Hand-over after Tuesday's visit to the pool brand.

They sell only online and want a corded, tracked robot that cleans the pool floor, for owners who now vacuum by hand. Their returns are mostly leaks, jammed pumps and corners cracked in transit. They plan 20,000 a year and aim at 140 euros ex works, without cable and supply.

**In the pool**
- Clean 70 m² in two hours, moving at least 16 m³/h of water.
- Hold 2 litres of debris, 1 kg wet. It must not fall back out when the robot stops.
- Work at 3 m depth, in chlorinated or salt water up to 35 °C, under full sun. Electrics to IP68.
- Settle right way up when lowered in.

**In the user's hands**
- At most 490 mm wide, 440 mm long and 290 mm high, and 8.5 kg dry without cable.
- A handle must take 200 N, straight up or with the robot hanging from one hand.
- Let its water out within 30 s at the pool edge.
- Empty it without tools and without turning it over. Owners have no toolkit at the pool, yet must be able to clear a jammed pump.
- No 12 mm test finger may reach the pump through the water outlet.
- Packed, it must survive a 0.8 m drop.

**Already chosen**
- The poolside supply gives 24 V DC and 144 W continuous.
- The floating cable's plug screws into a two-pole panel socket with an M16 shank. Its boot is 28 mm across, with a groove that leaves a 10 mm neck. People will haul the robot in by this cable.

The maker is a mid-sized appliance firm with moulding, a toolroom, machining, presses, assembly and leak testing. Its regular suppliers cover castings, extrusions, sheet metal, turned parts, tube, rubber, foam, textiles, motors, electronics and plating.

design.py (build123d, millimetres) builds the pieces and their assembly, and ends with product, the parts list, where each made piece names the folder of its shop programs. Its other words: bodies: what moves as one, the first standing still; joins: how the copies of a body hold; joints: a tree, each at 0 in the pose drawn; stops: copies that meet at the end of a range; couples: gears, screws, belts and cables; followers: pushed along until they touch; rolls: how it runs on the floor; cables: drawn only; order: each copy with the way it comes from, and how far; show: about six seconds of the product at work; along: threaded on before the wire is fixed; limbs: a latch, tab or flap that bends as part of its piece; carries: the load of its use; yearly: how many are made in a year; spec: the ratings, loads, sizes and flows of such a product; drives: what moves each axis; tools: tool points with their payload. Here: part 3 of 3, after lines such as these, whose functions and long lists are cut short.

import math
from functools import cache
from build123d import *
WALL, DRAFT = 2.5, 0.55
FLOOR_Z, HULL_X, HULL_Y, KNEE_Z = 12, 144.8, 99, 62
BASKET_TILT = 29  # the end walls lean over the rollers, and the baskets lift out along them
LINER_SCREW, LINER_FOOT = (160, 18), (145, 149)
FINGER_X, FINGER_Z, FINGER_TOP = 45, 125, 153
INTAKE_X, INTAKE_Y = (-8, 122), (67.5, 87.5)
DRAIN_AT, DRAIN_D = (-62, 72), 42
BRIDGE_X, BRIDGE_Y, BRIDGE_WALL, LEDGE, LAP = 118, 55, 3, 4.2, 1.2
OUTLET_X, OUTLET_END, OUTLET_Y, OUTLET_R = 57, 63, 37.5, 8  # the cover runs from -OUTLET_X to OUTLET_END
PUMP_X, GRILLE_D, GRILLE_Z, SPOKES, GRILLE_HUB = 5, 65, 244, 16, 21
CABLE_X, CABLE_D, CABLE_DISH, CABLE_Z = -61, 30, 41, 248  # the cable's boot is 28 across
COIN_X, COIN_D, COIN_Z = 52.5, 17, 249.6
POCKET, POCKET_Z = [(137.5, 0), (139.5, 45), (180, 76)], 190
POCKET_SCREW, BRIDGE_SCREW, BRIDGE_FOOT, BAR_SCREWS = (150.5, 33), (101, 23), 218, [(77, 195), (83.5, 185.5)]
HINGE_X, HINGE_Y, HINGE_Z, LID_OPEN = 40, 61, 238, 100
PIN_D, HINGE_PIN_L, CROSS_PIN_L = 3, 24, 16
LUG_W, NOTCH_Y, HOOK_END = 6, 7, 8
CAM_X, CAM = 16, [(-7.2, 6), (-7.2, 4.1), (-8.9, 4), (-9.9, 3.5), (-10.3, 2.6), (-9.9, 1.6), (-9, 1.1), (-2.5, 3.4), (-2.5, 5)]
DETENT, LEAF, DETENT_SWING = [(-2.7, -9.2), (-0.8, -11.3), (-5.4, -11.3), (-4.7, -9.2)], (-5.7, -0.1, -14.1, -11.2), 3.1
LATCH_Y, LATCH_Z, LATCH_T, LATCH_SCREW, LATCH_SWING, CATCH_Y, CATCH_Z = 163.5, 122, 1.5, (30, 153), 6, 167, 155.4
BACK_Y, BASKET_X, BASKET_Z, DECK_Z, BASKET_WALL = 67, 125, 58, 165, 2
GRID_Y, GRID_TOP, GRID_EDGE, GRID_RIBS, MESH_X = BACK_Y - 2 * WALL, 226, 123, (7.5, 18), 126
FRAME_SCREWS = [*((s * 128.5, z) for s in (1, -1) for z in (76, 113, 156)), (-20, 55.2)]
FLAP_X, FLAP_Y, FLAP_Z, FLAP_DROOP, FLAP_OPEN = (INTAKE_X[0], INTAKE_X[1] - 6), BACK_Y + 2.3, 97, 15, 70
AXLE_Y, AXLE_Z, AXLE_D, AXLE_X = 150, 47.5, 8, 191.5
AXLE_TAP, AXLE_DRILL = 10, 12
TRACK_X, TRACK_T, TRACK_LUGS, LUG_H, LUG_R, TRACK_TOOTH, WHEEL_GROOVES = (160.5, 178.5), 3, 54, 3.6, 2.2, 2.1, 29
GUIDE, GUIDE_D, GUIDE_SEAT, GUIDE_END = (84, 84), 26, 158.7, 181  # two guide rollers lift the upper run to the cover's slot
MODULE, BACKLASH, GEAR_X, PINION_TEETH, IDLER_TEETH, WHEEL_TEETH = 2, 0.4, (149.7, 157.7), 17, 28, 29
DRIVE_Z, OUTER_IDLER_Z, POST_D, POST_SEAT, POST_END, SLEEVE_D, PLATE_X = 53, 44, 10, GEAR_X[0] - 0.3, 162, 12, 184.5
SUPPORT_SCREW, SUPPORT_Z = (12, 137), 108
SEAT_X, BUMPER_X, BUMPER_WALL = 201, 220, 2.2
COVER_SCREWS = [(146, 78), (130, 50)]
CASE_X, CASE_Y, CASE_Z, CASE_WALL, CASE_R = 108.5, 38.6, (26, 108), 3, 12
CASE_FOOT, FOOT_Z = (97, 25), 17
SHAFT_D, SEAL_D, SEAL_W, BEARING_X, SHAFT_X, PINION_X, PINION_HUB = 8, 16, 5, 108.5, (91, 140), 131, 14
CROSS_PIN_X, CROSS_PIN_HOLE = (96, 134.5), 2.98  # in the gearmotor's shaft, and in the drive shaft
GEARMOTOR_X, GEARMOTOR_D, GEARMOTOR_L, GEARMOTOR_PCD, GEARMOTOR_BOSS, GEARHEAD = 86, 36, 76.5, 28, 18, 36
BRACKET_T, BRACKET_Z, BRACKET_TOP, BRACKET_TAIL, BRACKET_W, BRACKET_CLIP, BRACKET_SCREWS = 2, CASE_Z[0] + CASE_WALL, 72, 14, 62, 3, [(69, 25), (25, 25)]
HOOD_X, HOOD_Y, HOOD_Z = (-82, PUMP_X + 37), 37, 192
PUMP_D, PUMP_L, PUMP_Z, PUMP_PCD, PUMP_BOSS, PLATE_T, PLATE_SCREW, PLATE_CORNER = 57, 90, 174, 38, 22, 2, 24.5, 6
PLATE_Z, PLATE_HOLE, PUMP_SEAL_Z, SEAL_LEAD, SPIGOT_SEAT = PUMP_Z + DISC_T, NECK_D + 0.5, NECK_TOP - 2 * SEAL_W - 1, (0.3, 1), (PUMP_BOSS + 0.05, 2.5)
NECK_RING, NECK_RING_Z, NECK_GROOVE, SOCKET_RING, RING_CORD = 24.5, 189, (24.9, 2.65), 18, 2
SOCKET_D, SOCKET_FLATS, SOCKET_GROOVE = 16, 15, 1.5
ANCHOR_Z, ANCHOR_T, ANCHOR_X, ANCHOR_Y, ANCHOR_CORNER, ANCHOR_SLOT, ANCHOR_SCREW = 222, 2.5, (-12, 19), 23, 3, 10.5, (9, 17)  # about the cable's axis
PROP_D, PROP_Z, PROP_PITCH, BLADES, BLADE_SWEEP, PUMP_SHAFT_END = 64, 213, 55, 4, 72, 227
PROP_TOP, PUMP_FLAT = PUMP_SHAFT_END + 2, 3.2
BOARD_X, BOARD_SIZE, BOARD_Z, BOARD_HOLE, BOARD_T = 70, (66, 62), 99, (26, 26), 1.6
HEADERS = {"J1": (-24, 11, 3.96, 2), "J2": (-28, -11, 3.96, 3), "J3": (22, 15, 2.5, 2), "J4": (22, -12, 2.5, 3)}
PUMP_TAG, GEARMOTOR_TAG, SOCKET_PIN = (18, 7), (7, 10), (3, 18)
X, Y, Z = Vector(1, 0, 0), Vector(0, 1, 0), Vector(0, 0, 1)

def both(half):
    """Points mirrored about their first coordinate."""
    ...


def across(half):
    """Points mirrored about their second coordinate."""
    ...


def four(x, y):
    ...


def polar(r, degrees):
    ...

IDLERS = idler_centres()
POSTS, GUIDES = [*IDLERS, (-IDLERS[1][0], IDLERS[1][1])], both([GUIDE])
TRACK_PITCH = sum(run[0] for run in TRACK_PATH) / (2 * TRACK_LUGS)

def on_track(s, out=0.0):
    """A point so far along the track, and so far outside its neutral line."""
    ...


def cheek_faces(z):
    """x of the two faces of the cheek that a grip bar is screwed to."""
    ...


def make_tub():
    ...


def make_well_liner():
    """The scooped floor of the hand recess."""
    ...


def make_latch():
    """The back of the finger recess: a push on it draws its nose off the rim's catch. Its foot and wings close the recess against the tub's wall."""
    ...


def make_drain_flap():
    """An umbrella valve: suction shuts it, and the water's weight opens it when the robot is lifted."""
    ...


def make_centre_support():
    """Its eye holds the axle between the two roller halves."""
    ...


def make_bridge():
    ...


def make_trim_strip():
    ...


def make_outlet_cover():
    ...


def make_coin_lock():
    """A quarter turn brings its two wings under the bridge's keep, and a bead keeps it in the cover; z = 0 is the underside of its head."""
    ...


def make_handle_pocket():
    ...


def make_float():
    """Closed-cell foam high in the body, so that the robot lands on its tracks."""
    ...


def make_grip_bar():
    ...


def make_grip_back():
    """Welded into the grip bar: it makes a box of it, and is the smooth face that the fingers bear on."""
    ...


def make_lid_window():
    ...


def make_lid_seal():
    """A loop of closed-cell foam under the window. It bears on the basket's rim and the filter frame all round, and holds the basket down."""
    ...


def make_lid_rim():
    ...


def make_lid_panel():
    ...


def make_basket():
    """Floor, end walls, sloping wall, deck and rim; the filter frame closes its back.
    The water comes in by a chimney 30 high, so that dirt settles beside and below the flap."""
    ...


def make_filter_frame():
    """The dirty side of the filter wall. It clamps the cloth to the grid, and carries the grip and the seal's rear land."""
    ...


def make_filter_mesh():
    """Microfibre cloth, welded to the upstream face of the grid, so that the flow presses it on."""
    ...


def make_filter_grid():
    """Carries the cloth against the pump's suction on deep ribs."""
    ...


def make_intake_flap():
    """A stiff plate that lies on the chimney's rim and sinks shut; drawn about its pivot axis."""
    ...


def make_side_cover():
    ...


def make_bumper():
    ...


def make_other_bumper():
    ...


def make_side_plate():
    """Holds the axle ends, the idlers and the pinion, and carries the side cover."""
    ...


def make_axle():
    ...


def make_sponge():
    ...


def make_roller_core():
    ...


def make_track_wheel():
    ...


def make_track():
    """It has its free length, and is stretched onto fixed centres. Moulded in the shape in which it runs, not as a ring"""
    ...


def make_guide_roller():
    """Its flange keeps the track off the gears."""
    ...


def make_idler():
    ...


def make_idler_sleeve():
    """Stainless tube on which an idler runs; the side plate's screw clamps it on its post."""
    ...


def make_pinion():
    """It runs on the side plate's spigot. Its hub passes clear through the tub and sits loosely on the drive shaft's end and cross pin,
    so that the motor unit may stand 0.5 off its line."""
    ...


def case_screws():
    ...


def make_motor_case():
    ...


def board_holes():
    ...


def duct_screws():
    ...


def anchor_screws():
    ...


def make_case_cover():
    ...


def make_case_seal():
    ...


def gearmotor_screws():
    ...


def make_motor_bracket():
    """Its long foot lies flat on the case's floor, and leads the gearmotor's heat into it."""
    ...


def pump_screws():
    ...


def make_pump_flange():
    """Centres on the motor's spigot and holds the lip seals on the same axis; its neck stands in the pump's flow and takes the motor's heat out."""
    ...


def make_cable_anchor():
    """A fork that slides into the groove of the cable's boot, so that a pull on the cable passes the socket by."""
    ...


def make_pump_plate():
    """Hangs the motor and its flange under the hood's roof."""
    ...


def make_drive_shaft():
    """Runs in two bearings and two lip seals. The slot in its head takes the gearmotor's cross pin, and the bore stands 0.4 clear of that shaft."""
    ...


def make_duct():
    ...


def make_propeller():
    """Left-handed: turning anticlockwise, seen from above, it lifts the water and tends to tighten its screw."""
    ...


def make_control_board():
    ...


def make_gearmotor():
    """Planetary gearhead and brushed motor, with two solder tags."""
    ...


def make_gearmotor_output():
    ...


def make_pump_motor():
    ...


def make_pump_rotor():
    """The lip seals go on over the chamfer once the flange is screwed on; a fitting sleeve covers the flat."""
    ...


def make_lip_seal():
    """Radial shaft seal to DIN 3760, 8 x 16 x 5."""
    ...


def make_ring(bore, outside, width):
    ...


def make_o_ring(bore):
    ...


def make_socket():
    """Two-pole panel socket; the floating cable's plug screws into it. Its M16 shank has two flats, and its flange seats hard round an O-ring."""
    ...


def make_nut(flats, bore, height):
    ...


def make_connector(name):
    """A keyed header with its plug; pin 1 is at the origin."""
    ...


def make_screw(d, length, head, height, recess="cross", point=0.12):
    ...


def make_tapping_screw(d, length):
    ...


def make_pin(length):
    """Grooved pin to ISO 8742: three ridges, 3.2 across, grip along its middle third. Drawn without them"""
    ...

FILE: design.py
# ---- Places

def along_x(y, z, turn=0.0, x=0.0):
    """For a piece drawn along z: its axis along +x through y, z, turned so far."""
    return Pos(x, y, z) * Location(Plane.YZ) * Rot(0, 0, turn)


def facing(at, way):
    """For a screw: its head looks that way."""
    return Location(Plane(at, z_dir=way))


def meshed(centre, phase, teeth, other, other_teeth):
    """The turn at which the other gear's teeth lie in this one's gaps."""
    line = math.degrees(math.atan2(other[1] - centre[1], other[0] - centre[0]))
    pitch = 360 / other_teeth
    return (line + 180 + pitch / 2 - (phase - line) * teeth / other_teeth + pitch / 2) % pitch - pitch / 2


NOSE_TOOTH = on_track(TRACK_LUGS // 2 * TRACK_PITCH)
WHEEL_TURN = math.degrees(math.atan2(NOSE_TOOTH.Y, NOSE_TOOTH.X - AXLE_Y))
OUTER_TURN = meshed((AXLE_Y, AXLE_Z), WHEEL_TURN, WHEEL_TEETH, IDLERS[1], IDLER_TEETH)
INNER_TURN = meshed(IDLERS[1], OUTER_TURN, IDLER_TEETH, IDLERS[0], IDLER_TEETH)
PINION_TURN = meshed(IDLERS[0], INNER_TURN, IDLER_TEETH, (0, DRIVE_Z), PINION_TEETH)
HALVES = [Location(), Rot(0, 0, 180)]  # right and left; rear and front
ROLLERS = [half * along_x(y, AXLE_Z, turn) for half in HALVES for y, turn in ((AXLE_Y, WHEEL_TURN), (-AXLE_Y, 180 - WHEEL_TURN))]
DRIVES = [half * along_x(0, DRIVE_Z, PINION_TURN) for half in HALVES]
PUMP = Pos(PUMP_X, 0, 0)
BOARD = Pos(BOARD_X, 0, BOARD_Z) * Rot(180, 0, 0)

if __name__ == "__main__":
    window, rim, panel, latch = make_lid_window(), make_lid_rim(), make_lid_panel(), make_latch()
    basket, frame, mesh, grid, flap = make_basket(), make_filter_frame(), make_filter_mesh(), make_filter_grid(), make_intake_flap()
    gasket, bar_back = make_lid_seal(), make_grip_back()
    pocket, bar, liner, strip, foam = make_handle_pocket(), make_grip_bar(), make_well_liner(), make_trim_strip(), make_float()
    cover, bumper, other_bumper, plate = make_side_cover(), make_bumper(), make_other_bumper(), make_side_plate()
    axle, support, sponge, core, wheel, track = make_axle(), make_centre_support(), make_sponge(), make_roller_core(), make_track_wheel(), make_track()
    guide, idler, pinion, shaft, bracket, drain = make_guide_roller(), make_idler(), make_pinion(), make_drive_shaft(), make_motor_bracket(), make_drain_flap()
    gearmotor, output, seal, pin, cross_pin, sleeve = make_gearmotor(), make_gearmotor_output(), make_lip_seal(), make_pin(HINGE_PIN_L), make_pin(CROSS_PIN_L), make_idler_sleeve()
    inner_ring, outer_ring = make_ring(SHAFT_D, 10.6, 5), make_ring(10.66, SEAL_D, 5)
    small, short, medium, large = make_tapping_screw(2.9, 9.5), make_tapping_screw(3.5, 9.5), make_tapping_screw(3.5, 13), make_tapping_screw(4.2, 16)
    long, m3, m4 = make_tapping_screw(2.9, 13), make_screw(3, 6, 5.5, 3, "hex"), make_screw(4, 12, 7.6, 2.2, "hex")
    assembly = Compound(children=[
        Location() * make_tub(),  # Tub-1
        Location() * make_bridge(),  # Bridge-1
        Location() * make_outlet_cover(),  # Outlet cover-1
        Pos(COIN_X, 0, COIN_Z - 0.3) * make_coin_lock(),  # Coin lock-1
        *[half * strip for half in HALVES],  # Trim strip
        *[half * pocket for half in HALVES],  # Handle pocket
        *[half * bar for half in HALVES],  # Grip bar
        *[half * bar_back for half in HALVES],  # Grip back
        *[half * liner for half in HALVES],  # Recess liner
        *[half * foam for half in HALVES],  # Float
        *[half * window for half in HALVES],  # Lid window
        *[half * rim for half in HALVES],  # Lid rim
        *[half * panel for half in HALVES],  # Lid panel
        *[half * gasket for half in HALVES],  # Lid seal
        *[half * along_x(HINGE_Y, HINGE_Z, x=x - HINGE_PIN_L / 2) * pin for half in HALVES for x in (HINGE_X, -HINGE_X)],  # Hinge pin
        *[half * latch for half in HALVES],  # Latch
        *[half * basket for half in HALVES],  # Basket
        *[half * frame for half in HALVES],  # Filter frame
        *[half * mesh for half in HALVES],  # Filter mesh
        *[half * grid for half in HALVES],  # Filter grid
        *[half * Pos(0, FLAP_Y, FLAP_Z) * Rot(-FLAP_DROOP, 0, 0) * flap for half in HALVES],  # Intake flap
        *[half * Pos(*DRAIN_AT, FLOOR_Z) * drain for half in HALVES],  # Drain flap
        *[half * cover for half in HALVES],  # Side cover
        *[half * bumper for half in HALVES],  # Bumper A
        *[half * other_bumper for half in HALVES],  # Bumper B
        *[half * plate for half in HALVES],  # Side plate
        *[half * support for half in HALVES],  # Centre support
        *[half * along_x(AXLE_Y, AXLE_Z) * axle for half in HALVES],  # Axle
        *[place * sponge for place in ROLLERS],  # Sponge sleeve
        *[place * core for place in ROLLERS],  # Roller core
        *[place * wheel for place in ROLLERS],  # Track wheel
        *[half * along_x(0, AXLE_Z) * track for half in HALVES],  # Track
        *[half * along_x(*at, turn) * idler for half in HALVES for at, turn in zip(IDLERS, (INNER_TURN, OUTER_TURN))],  # Idler gear
        *[half * along_x(*at) * sleeve for half in HALVES for at in IDLERS],  # Idler sleeve
        *[place * pinion for place in DRIVES],  # Pinion
        *[half * along_x(*at) * guide for half in HALVES for at in GUIDES],  # Guide roller
        Location() * make_motor_case(),  # Motor case-1
        Location() * make_case_cover(),  # Case cover-1
        Location() * make_case_seal(),  # Case seal-1
        *[place * shaft for place in DRIVES],  # Drive shaft
        *[place * facing((0, -CROSS_PIN_L / 2, x), Y) * cross_pin for place in DRIVES for x in CROSS_PIN_X],  # Cross pin
        *[half * along_x(0, DRIVE_Z, x=BEARING_X + k * SEAL_W) * inner_ring for half in HALVES for k in (0, 1)],  # Bearing inner ring
        *[half * along_x(0, DRIVE_Z, x=BEARING_X + k * SEAL_W) * outer_ring for half in HALVES for k in (0, 1)],  # Bearing outer ring
        *[half * along_x(0, DRIVE_Z, x=BEARING_X + k * SEAL_W) * seal for half in HALVES for k in (2, 3)],  # Shaft seal
        *[Pos(PUMP_X, 0, PUMP_SEAL_Z + k * SEAL_W) * seal for k in (0, 1)],  # Shaft seal
        *[half * bracket for half in HALVES],  # Motor bracket
        *[half * along_x(0, DRIVE_Z) * gearmotor for half in HALVES],  # Gearmotor
        *[place * output for place in DRIVES],  # Gearmotor output
        Pos(PUMP_X, 0, PLATE_Z) * make_pump_plate(),  # Pump plate-1
        PUMP * make_pump_flange(),  # Pump flange-1
        Pos(PUMP_X, 0, NECK_RING_Z) * make_o_ring(NECK_RING),  # Flange seal-1
        PUMP * make_pump_motor(),  # Pump motor-1
        PUMP * make_pump_rotor(),  # Pump rotor-1
        PUMP * make_duct(),  # Duct-1
        PUMP * make_propeller(),  # Propeller-1
        Pos(PUMP_X, 0, PROP_TOP) * make_ring(4.3, 9, 0.8),  # Propeller washer-1
        Pos(CABLE_X, 0, HOOD_Z) * make_socket(),  # Cable socket-1
        Pos(CABLE_X, 0, HOOD_Z + SOCKET_GROOVE / 2) * make_o_ring(SOCKET_RING),  # Socket gasket-1
        Pos(CABLE_X, 0, HOOD_Z - CASE_WALL - 8) * make_nut(24, SOCKET_D, 8),  # Socket nut-1
        Pos(CABLE_X, 0, ANCHOR_Z) * make_cable_anchor(),  # Cable anchor-1
        BOARD * make_control_board(),  # Control board-1
        BOARD * Pos(*HEADERS["J1"][:2], BOARD_T) * make_connector("J1"),  # Power connector-1
        BOARD * Pos(*HEADERS["J2"][:2], BOARD_T) * make_connector("J2"),  # Pump connector-1
        BOARD * Pos(*HEADERS["J3"][:2], BOARD_T) * make_connector("J3"),  # Right motor connector-1
        BOARD * Pos(*HEADERS["J4"][:2], BOARD_T) * make_connector("J4"),  # Left motor connector-1
        *[half * facing((GEARMOTOR_X + BRACKET_T, u, DRIVE_Z + v), X) * m3 for half in HALVES for u, v in gearmotor_screws()],  # Gearmotor screw
        *[PUMP * Pos(*at, PLATE_Z + PLATE_T) * m4 for at in pump_screws()],  # Pump motor screw
        Pos(PUMP_X, 0, PROP_TOP + 0.8) * make_screw(4, 8, 14, 4, "coin"),  # Propeller screw-1
        *[half * facing((AXLE_X + 3, y, AXLE_Z), X) * make_screw(4, 10, 7.6, 2.2, "hex") for half in HALVES for y in (AXLE_Y, -AXLE_Y)],  # Axle screw
        *[half * Pos(*at, BRACKET_Z + BRACKET_T) * short for half in HALVES for at in across(BRACKET_SCREWS)],  # Bracket screw
        *[PUMP * facing((*at, PLATE_Z), -Z) * short for at in four(PLATE_SCREW, PLATE_SCREW)],  # Pump plate screw
        *[Pos(*at, ANCHOR_Z + ANCHOR_T) * medium for at in anchor_screws()],  # Anchor screw
        *[facing((*at, BOARD_Z - BOARD_T), -Z) * small for at in board_holes()],  # Board screw
        *[Pos(*at, CASE_Z[1] + CASE_WALL) * medium for at in case_screws()],  # Case screw
        *[PUMP * Pos(*at, HOOD_Z + 2.2) * small for at in duct_screws()],  # Duct screw
        *[facing((*at, FOOT_Z - WALL), -Z) * large for at in four(*CASE_FOOT)],  # Foot screw
        *[half * facing((*at, SUPPORT_Z - WALL), -Z) * small for half in HALVES for at in both([SUPPORT_SCREW])],  # Support screw
        *[half * Pos(*at, LATCH_Z + 2.2) * small for half in HALVES for at in both([LATCH_SCREW])],  # Latch screw
        *[half * facing((GUIDE_END + 3 if at in GUIDES else POST_END + WALL, *at), X) * large for half in HALVES for at in POSTS + GUIDES],  # Side plate screw
        *[half * facing((SEAT_X, *at), X) * medium for half in HALVES for at in both(COVER_SCREWS)],  # Side cover screw
        *[facing((*at, LINER_FOOT[0]), -Z) * long for at in four(*LINER_SCREW)],  # Liner screw
        *[half * facing((cheek_faces(z)[0] - 0.03, y, z), -X) * medium for half in HALVES for y, z in both(BAR_SCREWS)],  # Grip bar screw
        *[half * Pos(*at, POCKET_Z + WALL) * medium for half in HALVES for at in across([POCKET_SCREW])],  # Pocket screw
        *[half * facing((*at, BRIDGE_FOOT - 3), -Z) * medium for half in HALVES for at in across([BRIDGE_SCREW])],  # Bridge screw
        *[half * facing((x, GRID_Y, z), -Y) * long for half in HALVES for x, z in FRAME_SCREWS],  # Frame screw
    ])


def copies(name, first, last=None):
    return [f"{name}-{k}" for k in range(first, (last or first) + 1)]


def some(name, k, count):
    return copies(name, count * k - count + 1, count * k)


def made(folder, material, finish, **more):
    return {"folder": folder, "material": material, "finish": finish, **more}


def stainless(name):
    return {"bought": name, "material": "stainless steel 316", "finish": "stainless steel"}


def tapped(d, pitch, start, end):
    return {"male": False, "d": d, "pitch": pitch, "from": list(start), "to": list(end)}


def step(put, way=None, travel=0):
    return {"put": [put] if isinstance(put, str) else put, **({"from": list(way), "travel": travel} if way else {})}


def turn(k, point):
    """A point or direction of the first half (k = 1), as it lies in half k."""
    x, y, z = point
    return [x, y, z] if k == 1 else [-x, -y, z]


GREY, DARK, MID, BLUE, BLACK = "#7d7d7d plastic", "#4b4b4b plastic", "#626262 plastic", "#1552a0 plastic", "#1e1e1e plastic"
GEARMOTOR = f"DC geared motor 36 mm, 24 V 15 W, {GEARHEAD}:1, 83 rpm, 1.3 N m, 8 mm cross-drilled shaft"
PUMP_MOTOR = "DC pump motor 57 mm, 24 V 80 W, 2800 rpm, with thermal cut-out, on two ball bearings, 8 mm stainless shaft"

SOCKET = "panel socket IP68, 2 poles, 10 A, M16 with two flats"
PLUGS = {"J1": "Power", "J2": "Pump", "J3": "Right motor", "J4": "Left motor"}
EPDM = {"material": "rubber EPDM", "finish": "black rubber"}
SIDES, ENDS = {1: "right", 2: "left"}, {1: "rear", 2: "front"}
UP, DOWN = (0, 0, 1), (0, 0, -1)
PIN_WAY = (0, *polar(1, 90 + PINION_TURN))
LIFT = (0, math.sin(math.radians(BASKET_TILT)), math.cos(math.radians(BASKET_TILT)))

pieces = {
    "Tub": made("tub", "ASA", MID), "Bridge": made("bridge", "ASA", GREY), "Outlet cover": made("outlet_cover", "ASA", GREY),
    "Coin lock": made("coin_lock", "acetal (POM)", MID), "Trim strip": made("trim_strip", "ASA", "#bebebe plastic"),
    "Handle pocket": made("handle_pocket", "ASA", BLUE), "Grip bar": made("grip_bar", "ASA", BLUE), "Grip back": made("grip_back", "ASA", BLUE),
    "Recess liner": made("well_liner", "ASA", MID), "Float": made("float", "foam", DARK), "Lid seal": made("lid_seal", "foam", "#1e1e1e foam"),
    "Lid window": made("lid_window", "PC", "#2a2a2a smoked clear"), "Lid rim": made("lid_rim", "PC", BLUE), "Lid panel": made("lid_panel", "PC", BLUE),
    "Hinge pin": stainless("grooved pin ISO 8742 3 x 24") | {"grams": 1.3}, "Latch": made("latch", "acetal (POM)", "#565656 plastic"),
    "Basket": made("basket", "PP", DARK), "Filter frame": made("filter_frame", "PP", DARK), "Filter mesh": made("filter_mesh", "fabric", "#242424 fabric"),
    "Filter grid": made("filter_grid", "PP", DARK), "Intake flap": made("intake_flap", "acetal (POM)", DARK), "Drain flap": made("drain_flap", "rubber EPDM", "black rubber"),
    "Side cover": made("side_cover", "ASA", GREY), "Bumper A": made("bumper", "PP", DARK), "Bumper B": made("other_bumper", "PP", DARK),
    "Side plate": made("side_plate", "PP-GF30", "#333333 plastic"), "Centre support": made("centre_support", "acetal (POM)", DARK),
    "Axle": made("axle", "stainless steel 316", "stainless steel", threads=[tapped(4, 0.7, (0, 0, s * AXLE_X), (0, 0, s * (AXLE_X - AXLE_TAP))) for s in (1, -1)]),
    "Sponge sleeve": made("sponge", "foam", "#8c8c8c foam"),  # PVA sponge
    "Roller core": made("roller_core", "PP", GREY), "Track wheel": made("track_wheel", "acetal (POM)", GREY), "Track": made("track", "TPU", "#858585 rubber"),
    "Guide roller": made("guide_roller", "acetal (POM)", BLACK), "Idler gear": made("idler", "acetal (POM)", BLACK), "Pinion": made("pinion", "acetal (POM)", BLACK),
    "Idler sleeve": made("idler_sleeve", "stainless steel 316", "stainless steel"),
    "Motor case": made("motor_case", "PP-GF30", BLACK), "Case cover": made("case_cover", "PP-GF30", BLACK),
    "Case seal": {"bought": "O-ring 184 x 3 EPDM", **EPDM, "grams": 5},
    "Drive shaft": made("drive_shaft", "stainless steel 316", "stainless steel"),
    "Cross pin": stainless("grooved pin ISO 8742 3 x 16") | {"grams": 0.9}, "Bearing inner ring": {"bought": "BEARING 688"}, "Bearing outer ring": {"bought": "BEARING 688"},
    "Shaft seal": {"bought": "shaft seal 8 x 16 x 5 FKM, stainless spring", "material": "rubber FKM", "finish": "black rubber", "grams": 1},
    "Motor bracket": made("motor_bracket", "aluminium 5052-H32", "aluminium"), "Pump plate": made("pump_plate", "galvanised steel DX51D", "zinc steel"),
    "Pump flange": made("pump_flange", "aluminium 6061-T6", "dark grey anodised aluminium"), "Flange seal": {"bought": f"ORING {NECK_RING}x{RING_CORD}", **EPDM},
    "Gearmotor": {"bought": GEARMOTOR, "material": "steel", "finish": "zinc steel", "grams": 335,
                  "threads": [tapped(3, 0.5, (*at, GEARMOTOR_X), (*at, GEARMOTOR_X - 6)) for at in gearmotor_screws()]},
    "Gearmotor output": {"bought": GEARMOTOR, "material": "steel", "finish": "steel", "grams": 10},
    "Pump motor": {"bought": PUMP_MOTOR, "material": "steel", "finish": "blackened steel", "grams": 1000,
                   "threads": [tapped(4, 0.7, (*at, PUMP_Z), (*at, PUMP_Z - 8)) for at in pump_screws()]},
    "Pump rotor": {"bought": PUMP_MOTOR, "material": "stainless steel 316", "finish": "stainless steel", "grams": 54,
                   "threads": [tapped(4, 0.7, (0, 0, PUMP_SHAFT_END), (0, 0, PUMP_SHAFT_END - 10))]},
    "Duct": made("duct", "PP-GF30", BLACK), "Propeller": made("propeller", "PP-GF30", BLACK), "Propeller washer": stainless("ISO7089 M4"),
    "Cable socket": {"bought": SOCKET, "material": "PA6", "finish": BLACK, "grams": 14, "threads": [{"male": True, "d": 16, "pitch": 1.5, "from": [0, 0, 0], "to": [0, 0, -14]}]},
    "Socket gasket": {"bought": f"ORING {SOCKET_RING}x{RING_CORD}", **EPDM}, "Socket nut": {"bought": "ISO4035 M16x1.5"},
    "Cable anchor": made("cable_anchor", "stainless steel 316", "stainless steel"),
    "Control board": made("control_board", "FR4", "green"),
    # Each connector is a soldered header and its pull-off plug, drawn as one piece
    **{f"{PLUGS[name]} connector": {"bought": f"JST {'VH' if pitch > 3 else 'XH'} {poles}-pole header and plug, {10 if pitch > 3 else 3} A", "material": "PA6", "finish": "white plastic",
                                    "grams": 2 if pitch > 3 else 1} for name, (*_, pitch, poles) in HEADERS.items()},
    # Machine screws have a locking patch.
    "Gearmotor screw": stainless("ISO4762 M3x6"), "Pump motor screw": stainless("ISO7380 M4x12"), "Propeller screw": stainless("coin-slot screw M4 x 8, head 14 x 4") | {"grams": 5, "threads": [{"male": True, "d": 4, "pitch": 0.7, "from": [0, 0, 0], "to": [0, 0, -8]}]}, "Axle screw": stainless("ISO7380 M4x10"),
    **{f"{name} screw": stainless("TAPPING 2.9x9.5") for name in ("Board", "Duct", "Support", "Latch")},
    **{f"{name} screw": stainless("TAPPING 2.9x13") for name in ("Liner", "Frame")},
    **{f"{name} screw": stainless("TAPPING 3.5x9.5") for name in ("Bracket", "Pump plate")},
    **{f"{name} screw": stainless("TAPPING 3.5x13") for name in ("Anchor", "Case", "Side cover", "Grip bar", "Pocket", "Bridge")},
    **{f"{name} screw": stainless("TAPPING 4.2x16") for name in ("Foot", "Side plate")},
}

bodies = {"frame": [], "pump": ["Pump rotor-1", "Propeller-1", "Propeller washer-1", "Propeller screw-1"]}
joints = [{"name": "pump", "type": "hinge", "on": "frame", "moves": "pump", "at": [PUMP_X, 0, PROP_Z], "axis": [0, 0, 1]}]
joins = [*(["Coin lock-1", holder, "snap"] for holder in ("Outlet cover-1", "Bridge-1")),
         *([f"Shaft seal-{k}", "Pump flange-1", "press"] for k in (5, 6)), *([f"Shaft seal-{k}", "Motor case-1", "press"] for k in (1, 2, 3, 4)),
         *([f"{name} connector-1", "Control board-1", "solder"] for name in PLUGS.values())]
couples, stops, limbs, followers, wheels = [], [], [], [], []
drives = [{"joint": "pump", "by": ["Pump motor-1", "Pump rotor-1"], "rated": 0.27, "peak": 0.4, "speed": 2800 * 6}]

# Each side: gearmotor, pinion, two idlers, the driven wheel and its roller; the track turns the other wheel and roller.
for k, side in SIDES.items():
    a, b = 2 * k - 1, 2 * k
    driven, towed = f"{ENDS[k]} {side} roller", f"{ENDS[3 - k]} {side} roller"
    train = {f"{side} drive": ((0, DRIVE_Z), [f"{name}-{k}" for name in ("Gearmotor output", "Drive shaft", "Pinion")] + copies("Cross pin", a, b) + copies("Bearing inner ring", a, b)),
             f"{side} inner idler": (IDLERS[0], [f"Idler gear-{a}"]), f"{side} outer idler": (IDLERS[1], [f"Idler gear-{b}"]),
             f"{side} first guide": (GUIDES[0], [f"Guide roller-{a}"]), f"{side} second guide": (GUIDES[1], [f"Guide roller-{b}"]),
             driven: ((AXLE_Y, AXLE_Z), [f"{name}-{a}" for name in ("Track wheel", "Roller core", "Sponge sleeve")]),
             towed: ((-AXLE_Y, AXLE_Z), [f"{name}-{b}" for name in ("Track wheel", "Roller core", "Sponge sleeve")])}
    for name, (at, parts) in train.items():
        bodies[name] = parts
        joints.append({"name": name, "type": "hinge", "on": "frame", "moves": name, "at": turn(k, (GEAR_X[0], *at)), "axis": [1, 0, 0]})
    couples += [{"follows": f"{side} inner idler", "drive": f"{side} drive", "ratio": -PINION_TEETH / IDLER_TEETH, "between": [f"Idler gear-{a}", f"Pinion-{k}"]},
                {"follows": f"{side} outer idler", "drive": f"{side} inner idler", "ratio": -1, "between": [f"Idler gear-{b}", f"Idler gear-{a}"]},
                {"follows": driven, "drive": f"{side} outer idler", "ratio": -IDLER_TEETH / WHEEL_TEETH, "between": [f"Track wheel-{a}", f"Idler gear-{b}"]},
                {"follows": towed, "drive": driven, "between": [f"Track wheel-{b}", f"Track wheel-{a}"], "belt": f"Track-{k}"},
                *({"follows": f"{side} {which} guide", "drive": driven, "between": [f"Guide roller-{n}", f"Track wheel-{a}"], "belt": f"Track-{k}"} for which, n in (("first", a), ("second", b)))]
    drives.append({"joint": f"{side} drive", "by": [f"Gearmotor-{k}", f"Gearmotor output-{k}"], "rated": 1.3, "peak": 3, "speed": 83 * 6})
    wheels += [[driven, f"Sponge sleeve-{a}"], [towed, f"Sponge sleeve-{b}"]]
    joins += [join for n in (a, b) for join in ([f"Sponge sleeve-{n}", f"Roller core-{n}", "press"], [f"Bearing outer ring-{n}", "Motor case-1", "press"])]
    joins += [[f"Cross pin-{a}", f"Gearmotor output-{k}", "press"], [f"Cross pin-{b}", f"Drive shaft-{k}", "press"], [f"Bumper A-{k}", f"Side cover-{k}", "snap"], [f"Bumper B-{k}", f"Side cover-{k}", "snap"]]

# Each end: latch, lid, basket and intake flap. The latch holds the lid shut on its seal, and two detents hold it open.
for k, end in ENDS.items():
    a, b = 2 * k - 1, 2 * k
    lid, lift, valve = f"{end} lid", f"{end} basket", f"{end} flap"
    bodies[lid] = [f"Lid {name}-{k}" for name in ("window", "rim", "panel", "seal")]
    bodies[lift] = [f"Basket-{k}", *(f"Filter {name}-{k}" for name in ("frame", "mesh", "grid")), *some("Frame screw", k, len(FRAME_SCREWS))]
    bodies[valve] = [f"Intake flap-{k}"]
    limbs.append({"name": f"{end} latch", "of": f"Latch-{k}", "box": [[-60, LATCH_Y - 4, FINGER_Z + 0.5], [60, 180, 165]], "at": turn(k, (0, LATCH_Y - LATCH_T / 2, FINGER_Z)), "axis": turn(k, (1, 0, 0)), "range": [0, LATCH_SWING]})
    for s, which in ((1, "first"), (-1, "second")):
        name, root = f"{end} {which} detent", s * (HINGE_X - LUG_W / 2 - 0.5)
        corners = list(zip(turn(k, (s * (CAM_X - 2.5), BRIDGE_Y, HINGE_Z - 15)), turn(k, (root, HINGE_Y, HINGE_Z - 8.5))))
        limbs.append({"name": name, "of": "Bridge-1", "box": [list(map(bound, corners)) for bound in (min, max)], "at": turn(k, (root, HINGE_Y - 2.9, HINGE_Z - 12.6)),
                      "axis": turn(k, (0, -s, 0)), "range": [0, DETENT_SWING]})
        followers.append({"joint": name, "between": [name, f"Lid window-{k}"], "toward": -1})
    joints += [{"name": lid, "type": "hinge", "on": "frame", "moves": lid, "at": turn(k, (0, HINGE_Y, HINGE_Z)), "axis": turn(k, (1, 0, 0)), "range": [0, LID_OPEN],
                "after": {f"{end} latch": LATCH_SWING}, "holds_by": [f"Latch-{k}", f"Lid rim-{k}"]},
               {"name": lift, "type": "slide", "on": "frame", "moves": lift, "at": turn(k, (0, BACK_Y + 15, BASKET_Z)), "axis": turn(k, LIFT), "range": [0, 260],
                "after": {f"{end} latch": LATCH_SWING, lid: LID_OPEN}, "comes_out": True, "lifts_off": True},
               {"name": valve, "type": "hinge", "on": lift, "moves": valve, "at": turn(k, (sum(FLAP_X) / 2, FLAP_Y, FLAP_Z)), "axis": turn(k, (1, 0, 0)), "range": [0, FLAP_OPEN], "holds_by": "load"}]
    stops += [{"joint": lid, "at": 0, "between": [f"Lid rim-{k}", "Tub-1"]}, {"joint": lid, "at": LID_OPEN, "between": [f"Lid window-{k}", "Bridge-1"]},
              {"joint": f"{end} latch", "at": LATCH_SWING, "between": [f"{end} latch", "Tub-1"]}, {"joint": lift, "at": 0, "between": [f"Basket-{k}", "Tub-1"]},
              {"joint": valve, "at": 0, "between": [f"Intake flap-{k}", f"Basket-{k}"]}, {"joint": valve, "at": FLAP_OPEN, "between": [f"Intake flap-{k}", f"Filter frame-{k}"]}]
    # the welds are ultrasonic, each between two pieces of one plastic; the mesh is PP microfibre
    joins += [[f"Lid rim-{k}", f"Lid window-{k}", "weld"], [f"Lid panel-{k}", f"Lid window-{k}", "weld"], [f"Filter mesh-{k}", f"Filter grid-{k}", "weld"],
              [f"Lid seal-{k}", f"Lid window-{k}", "glue"], [f"Grip back-{k}", f"Grip bar-{k}", "weld"],
              [f"Trim strip-{k}", "Bridge-1", "weld"], [f"Float-{k}", f"Handle pocket-{k}", "press"], [f"Drain flap-{k}", "Tub-1", "snap"], *([f"Hinge pin-{n}", "Bridge-1", "press"] for n in (a, b))]


def each(steps):
    """The steps for the first half, then those for the second."""
    return [one for k in (1, 2) for one in steps(k, turn(k, (1, 0, 0)), turn(k, (-1, 0, 0)))]


hood_steps = [
    step("Case cover-1"), step("Socket gasket-1", UP, 40), step("Cable socket-1", UP, 50), step("Socket nut-1", DOWN, 90),
    {"group": "pump motor", "steps": [step(["Pump motor-1", "Pump rotor-1"]), step("Pump flange-1", UP, 60), step("Pump plate-1", UP, 60), step(copies("Pump motor screw", 1, 4), UP, 60),
                                      step("Shaft seal-5", UP, 35), step("Shaft seal-6", UP, 30), step("Flange seal-1", UP, 45)]},
    step("@pump motor", DOWN, 130), step(copies("Pump plate screw", 1, 4), DOWN, 110),
    {"group": "board", "steps": [step("Control board-1"), step([f"{name} connector-1" for name in PLUGS.values()], DOWN, 20)]},
    step("@board", DOWN, 30), step(copies("Board screw", 1, 4), DOWN, 30)]
unit_steps = [
    step("Motor case-1"),
    *each(lambda k, out, back: [
        *(step([f"Bearing inner ring-{n}", f"Bearing outer ring-{n}"], out, 25) for n in (2 * k - 1, 2 * k)), step(f"Shaft seal-{2 * k - 1}", out, 20), step(f"Shaft seal-{2 * k}", out, 15),
        {"put": [f"Drive shaft-{k}"], "path": [turn(k, (-40, 0, 0)), [0, 0, 70]]}, step(f"Cross pin-{2 * k}", turn(k, PIN_WAY), 20)]),
    *each(lambda k, out, back: [
        {"group": f"gearmotor {k}", "steps": [step([f"Gearmotor-{k}", f"Gearmotor output-{k}"]), step(f"Cross pin-{2 * k - 1}", turn(k, PIN_WAY), 20),
                                               step(f"Motor bracket-{k}", out, 90), step(some("Gearmotor screw", k, 4), out, 25)]},
        {"put": [f"@gearmotor {k}"], "path": [turn(k, (-12, 0, 0)), [0, 0, 85]]}, step(some("Bracket screw", k, 4), UP, 95)]),
    step("Case seal-1", UP, 10), {"group": "hood", "steps": hood_steps}, step("@hood", UP, 35), step(copies("Case screw", 1, 12), UP, 25),
    step("Duct-1", UP, 45), step(copies("Duct screw", 1, 2), UP, 65), step("Propeller-1", UP, 40), step("Propeller washer-1", UP, 25), step("Propeller screw-1", UP, 30),
    step("Cable anchor-1", UP, 20), step(copies("Anchor screw", 1, 2), UP, 25)]
top_steps = [
    step("Bridge-1"), step(copies("Trim strip", 1, 2), UP, 30),
    *each(lambda k, out, back: [
        {"group": f"lid {k}", "steps": [step(f"Lid window-{k}"), step(f"Lid rim-{k}", turn(k, (0, 1, 0)), 90), step(f"Lid panel-{k}", UP, 70), step(f"Lid seal-{k}", DOWN, 100)]},
        step(f"@lid {k}", turn(k, (0, 1, -0.3)), 30),
        *({"put": [f"Hinge pin-{n}"], "path": [turn(k, (x, 0, 0)), turn(k, (0, 3, -3)), [0, 0, -110]]} for n, x in ((2 * k - 1, -26), (2 * k, 26)))]),
    *each(lambda k, out, back: [
        {"group": f"pocket {k}", "steps": [step(f"Handle pocket-{k}"), step(f"Float-{k}", UP, 55)]}, step(f"@pocket {k}", DOWN, 110), step(some("Bridge screw", k, 2), DOWN, 100)])]
order = [
    step("Tub-1"), step(copies("Drain flap", 1, 2), DOWN, 12), step(copies("Centre support", 1, 2), DOWN, 100), step(copies("Support screw", 1, 4), DOWN, 110),
    step(copies("Latch", 1, 2), UP, 80), step(copies("Latch screw", 1, 4), UP, 90), step(copies("Recess liner", 1, 2), UP, 55), step(copies("Liner screw", 1, 4), DOWN, 20),
    *each(lambda k, out, back: [
        {"group": f"bar {k}", "steps": [step(f"Grip bar-{k}"), step(f"Grip back-{k}", back, 25)]}, step(f"@bar {k}", out, 35), step(some("Grip bar screw", k, 4), back, 25)]),
    {"group": "motor unit", "steps": unit_steps}, step("@motor unit", UP, 220), step(copies("Foot screw", 1, 4), DOWN, 25),
    *({"group": f"roller {n}", "steps": [step(f"Roller core-{n}"), step(f"Sponge sleeve-{n}", (-1 if n < 3 else 1, 0, 0), 140)]} for n in range(1, 5)),
    step("Axle-1", (1, 0, 0), 390), step("Axle-2", (-1, 0, 0), 390), *(step(f"@roller {n}", (1 if n < 3 else -1, 0, 0), 195) for n in range(1, 5)),
    *each(lambda k, out, back: [step(f"Pinion-{k}", out, 65), step(some("Idler sleeve", k, 2), out, 40), step(f"Idler gear-{2 * k - 1}", out, 40), step(f"Idler gear-{2 * k}", out, 45), step(some("Guide roller", k, 2), out, 35)]),
    *each(lambda k, out, back: [
        step(some("Track wheel", k, 2), out, 60),
        {"put": [f"Track-{k}"], "in_place": "wound"},  # the endless track is stretched over the wheels' flanges
        step(f"Side plate-{k}", out, 45),
        step(some("Side plate screw", k, 5) + some("Axle screw", k, 2), out, 55), step(f"Side cover-{k}", out, 60), step(some("Side cover screw", k, 4), out, 35),
        step([f"Bumper A-{k}", f"Bumper B-{k}"], out, 25)]),
    *each(lambda k, out, back: [
        {"group": f"filter {k}", "steps": [step(f"Filter grid-{k}"), step(f"Filter mesh-{k}", turn(k, (0, 1, 0)), 10)]},
        {"group": f"basket {k}", "steps": [
            step(f"Basket-{k}"), step(f"Intake flap-{k}", turn(k, (0, -1, 0)), 30) | {"turn": {"at": turn(k, (0, FLAP_Y, FLAP_Z)), "axis": out, "angle": 2 * FLAP_DROOP}},
            step(f"Filter frame-{k}", turn(k, (0, -1, 0)), 25), step(f"@filter {k}", turn(k, (0, -1, 0)), 10), step(some("Frame screw", k, len(FRAME_SCREWS)), turn(k, (0, -1, 0)), 25)]},
        step(f"@basket {k}", turn(k, LIFT), 230)]),
    {"group": "top", "steps": top_steps}, step("@top", UP, 120), step(copies("Pocket screw", 1, 4), UP, 75),
    {"put": ["Outlet cover-1"], "turn": {"at": [-OUTLET_X, 0, 247], "axis": [0, -1, 0], "angle": 10}, "path": [[5, 0, 1.5], [0, 0, 25]]},
    {"put": ["Coin lock-1"], "turn": {"at": [COIN_X, 0, COIN_Z], "axis": [0, 0, 1], "angle": 90}, "from": [0, 0, 1], "travel": 15}]


def lead(d, colour, *points):
    return {"d": d, "finish": f"{colour} plastic", "through": [["frame", list(at), list(way)] for at, way in points]}


def plug(name, pole):
    """Where a core leaves a connector of the board: the first (0) or the last (1) pole."""
    x, y, pitch, poles = HEADERS[name]
    return tuple((BOARD * Pos(x + pole * (poles - 1) * pitch, y, BOARD_T + 4 * pitch)).position)


# Supply: 24 V DC, 6 A running, from the poolside unit, which holds the switch. It and its floating cable are left out.
# The cable's plug screws into the socket. The anchor grips the groove of the cable's boot, and the boot stands 1 clear in the hole between bridge and outlet cover
# +24V: socket, two cores of 1 mm2, J1, fuse F1 (8 A), surge diode D1.
# +3V3: LM2936, 50 mA, for the ATtiny1616 and the MPU-6050 gyro and tilt sensor, which sit on the board.
# The gearmotors start one after the other and the pump last; the pump is throttled so that the supply gives no more than 6 A in all.
# Pump motor: rated 4.2 A, throttled to 4.1 A; a soft start holds the current in its winding to 6.2 A (0.4 N m); MOSFET Q1, shunt R1 (senses dry running and a jam), J2, two cores of 1 mm2.
# Right and left gearmotor: 0.9 A each, limited to 1.9 A (3 N m); DRV8870 bridges U4 and U5, shunts R7 and R8 (sense a wall or a jam), J3 and J4, two cores of 0.33 mm2 each.
# Their leads are 300 long, so that they are plugged with the hood lying beside the case; the slack lies beside the gearmotors, 45 under the seal.
# Heat: the pump motor's 22 W leave by its flange into the pumped water (1.6 W/K, can about 70 C), each gearmotor's 10 W by its bracket and the case's floor (about 80 C).
# The pump motor has a thermal cut-out, and the gyro's thermometer stops all motors if the case runs hot.
RIGHT, LEFT = (1, 0, 0), (-1, 0, 0)
cables = []
for pole, (colour, s) in enumerate((("red", -1), ("black", 1))):
    lane = 2.4 * pole
    cables += [lead(2, colour, ((CABLE_X, s * SOCKET_PIN[0], HOOD_Z - SOCKET_PIN[1]), DOWN), ((CABLE_X, -12 + lane, 115), DOWN), ((-30, -27 + lane, 76 - lane), RIGHT),
                    ((26, -25 + lane, 73 - lane), RIGHT), (plug("J1", pole), UP)),
               lead(2, colour, (plug("J2", pole), DOWN), ((36, 9 - 5 * lane, 73), LEFT), ((PUMP_X + PUMP_TAG[0], -s * PUMP_TAG[1], PUMP_Z - PUMP_L - 3), UP))]
    for k, name in ((1, "J3"), (2, "J4")):
        side = -1 if k == 1 else 1
        cables.append(lead(1.6, colour, (plug(name, pole), DOWN), ((76, side * (24 + lane), 76), LEFT), ((24, side * (29 + lane), 63), LEFT),
                           ((-60, side * (29 + lane), 62), LEFT), ((-70, side * (28 + lane), 52), DOWN), ((-60, side * (27 + lane), 42), RIGHT), ((-22, side * (27 + lane), 44), RIGHT),
                           (turn(k, (4 - lane, -16, DRIVE_Z + GEARMOTOR_TAG[1] - lane)), turn(k, (0, 1, 0))),
                           (turn(k, (GEARMOTOR_X - GEARMOTOR_L, s * GEARMOTOR_TAG[0], DRIVE_Z + GEARMOTOR_TAG[1])), turn(k, RIGHT))))

product = {
    "name": "Tracked pool floor cleaner", "yearly": 20000, "pieces": pieces, "bodies": bodies, "joins": joins, "joints": joints, "stops": stops, "couples": couples, "limbs": limbs, "followers": followers, "drives": drives,
    "rolls": {"along": [0, -1, 0], "wheels": wheels[2:], "driven_by": "front left roller"},  # all four rollers run on the floor, the right pair on a drive of its own
    "cables": cables, "order": order,
    "show": [{"move": {"left drive": -720, "right drive": -720, "pump": 2160, "front flap": FLAP_OPEN, "rear flap": FLAP_OPEN}, "seconds": 2, "steady": True},
             {"move": {"left drive": 0, "right drive": 0, "pump": 3960}, "seconds": 1.5, "steady": True},
             {"move": {"front flap": 0, "rear flap": 0, "front latch": LATCH_SWING}, "seconds": 0.4},
             {"move": {"front lid": LID_OPEN}, "seconds": 1}, {"move": {"front basket": 150}, "seconds": 1.2}],
    "tools": [{"on": f"Basket-{k}", "at": turn(k, (0, BACK_Y + 25, 100)), "payload_kg": 0.5} for k in ENDS],
    "carries": [{"on": ["Basket-1", "Basket-2"], "newtons": 10}],  # wet debris
    "spec": {"size": [440, 391, 255], "grams": 7500, "volts": 24, "watts": 144, "ip": 68,
             "loads": [{"on": "Grip bar-1", "newtons": 200, "way": list(way), "at": [178, 0, 200]} for way in (UP, (0.87, 0, 0.5))],  # lifted full of water, and hanging from one hand
             "flows": [{"of": "water", "bar": 0.02, "in": turn(k, (sum(INTAKE_X) / 2, sum(INTAKE_Y) / 2, FLOOR_Z + 5)), "out": list(Vector(PUMP_X, 0, GRILLE_Z + 4) + Vector(polar(22, 180 / SPOKES))),
                        "open": {f"{end} flap": FLAP_OPEN}} for k, end in ENDS.items()]},
}
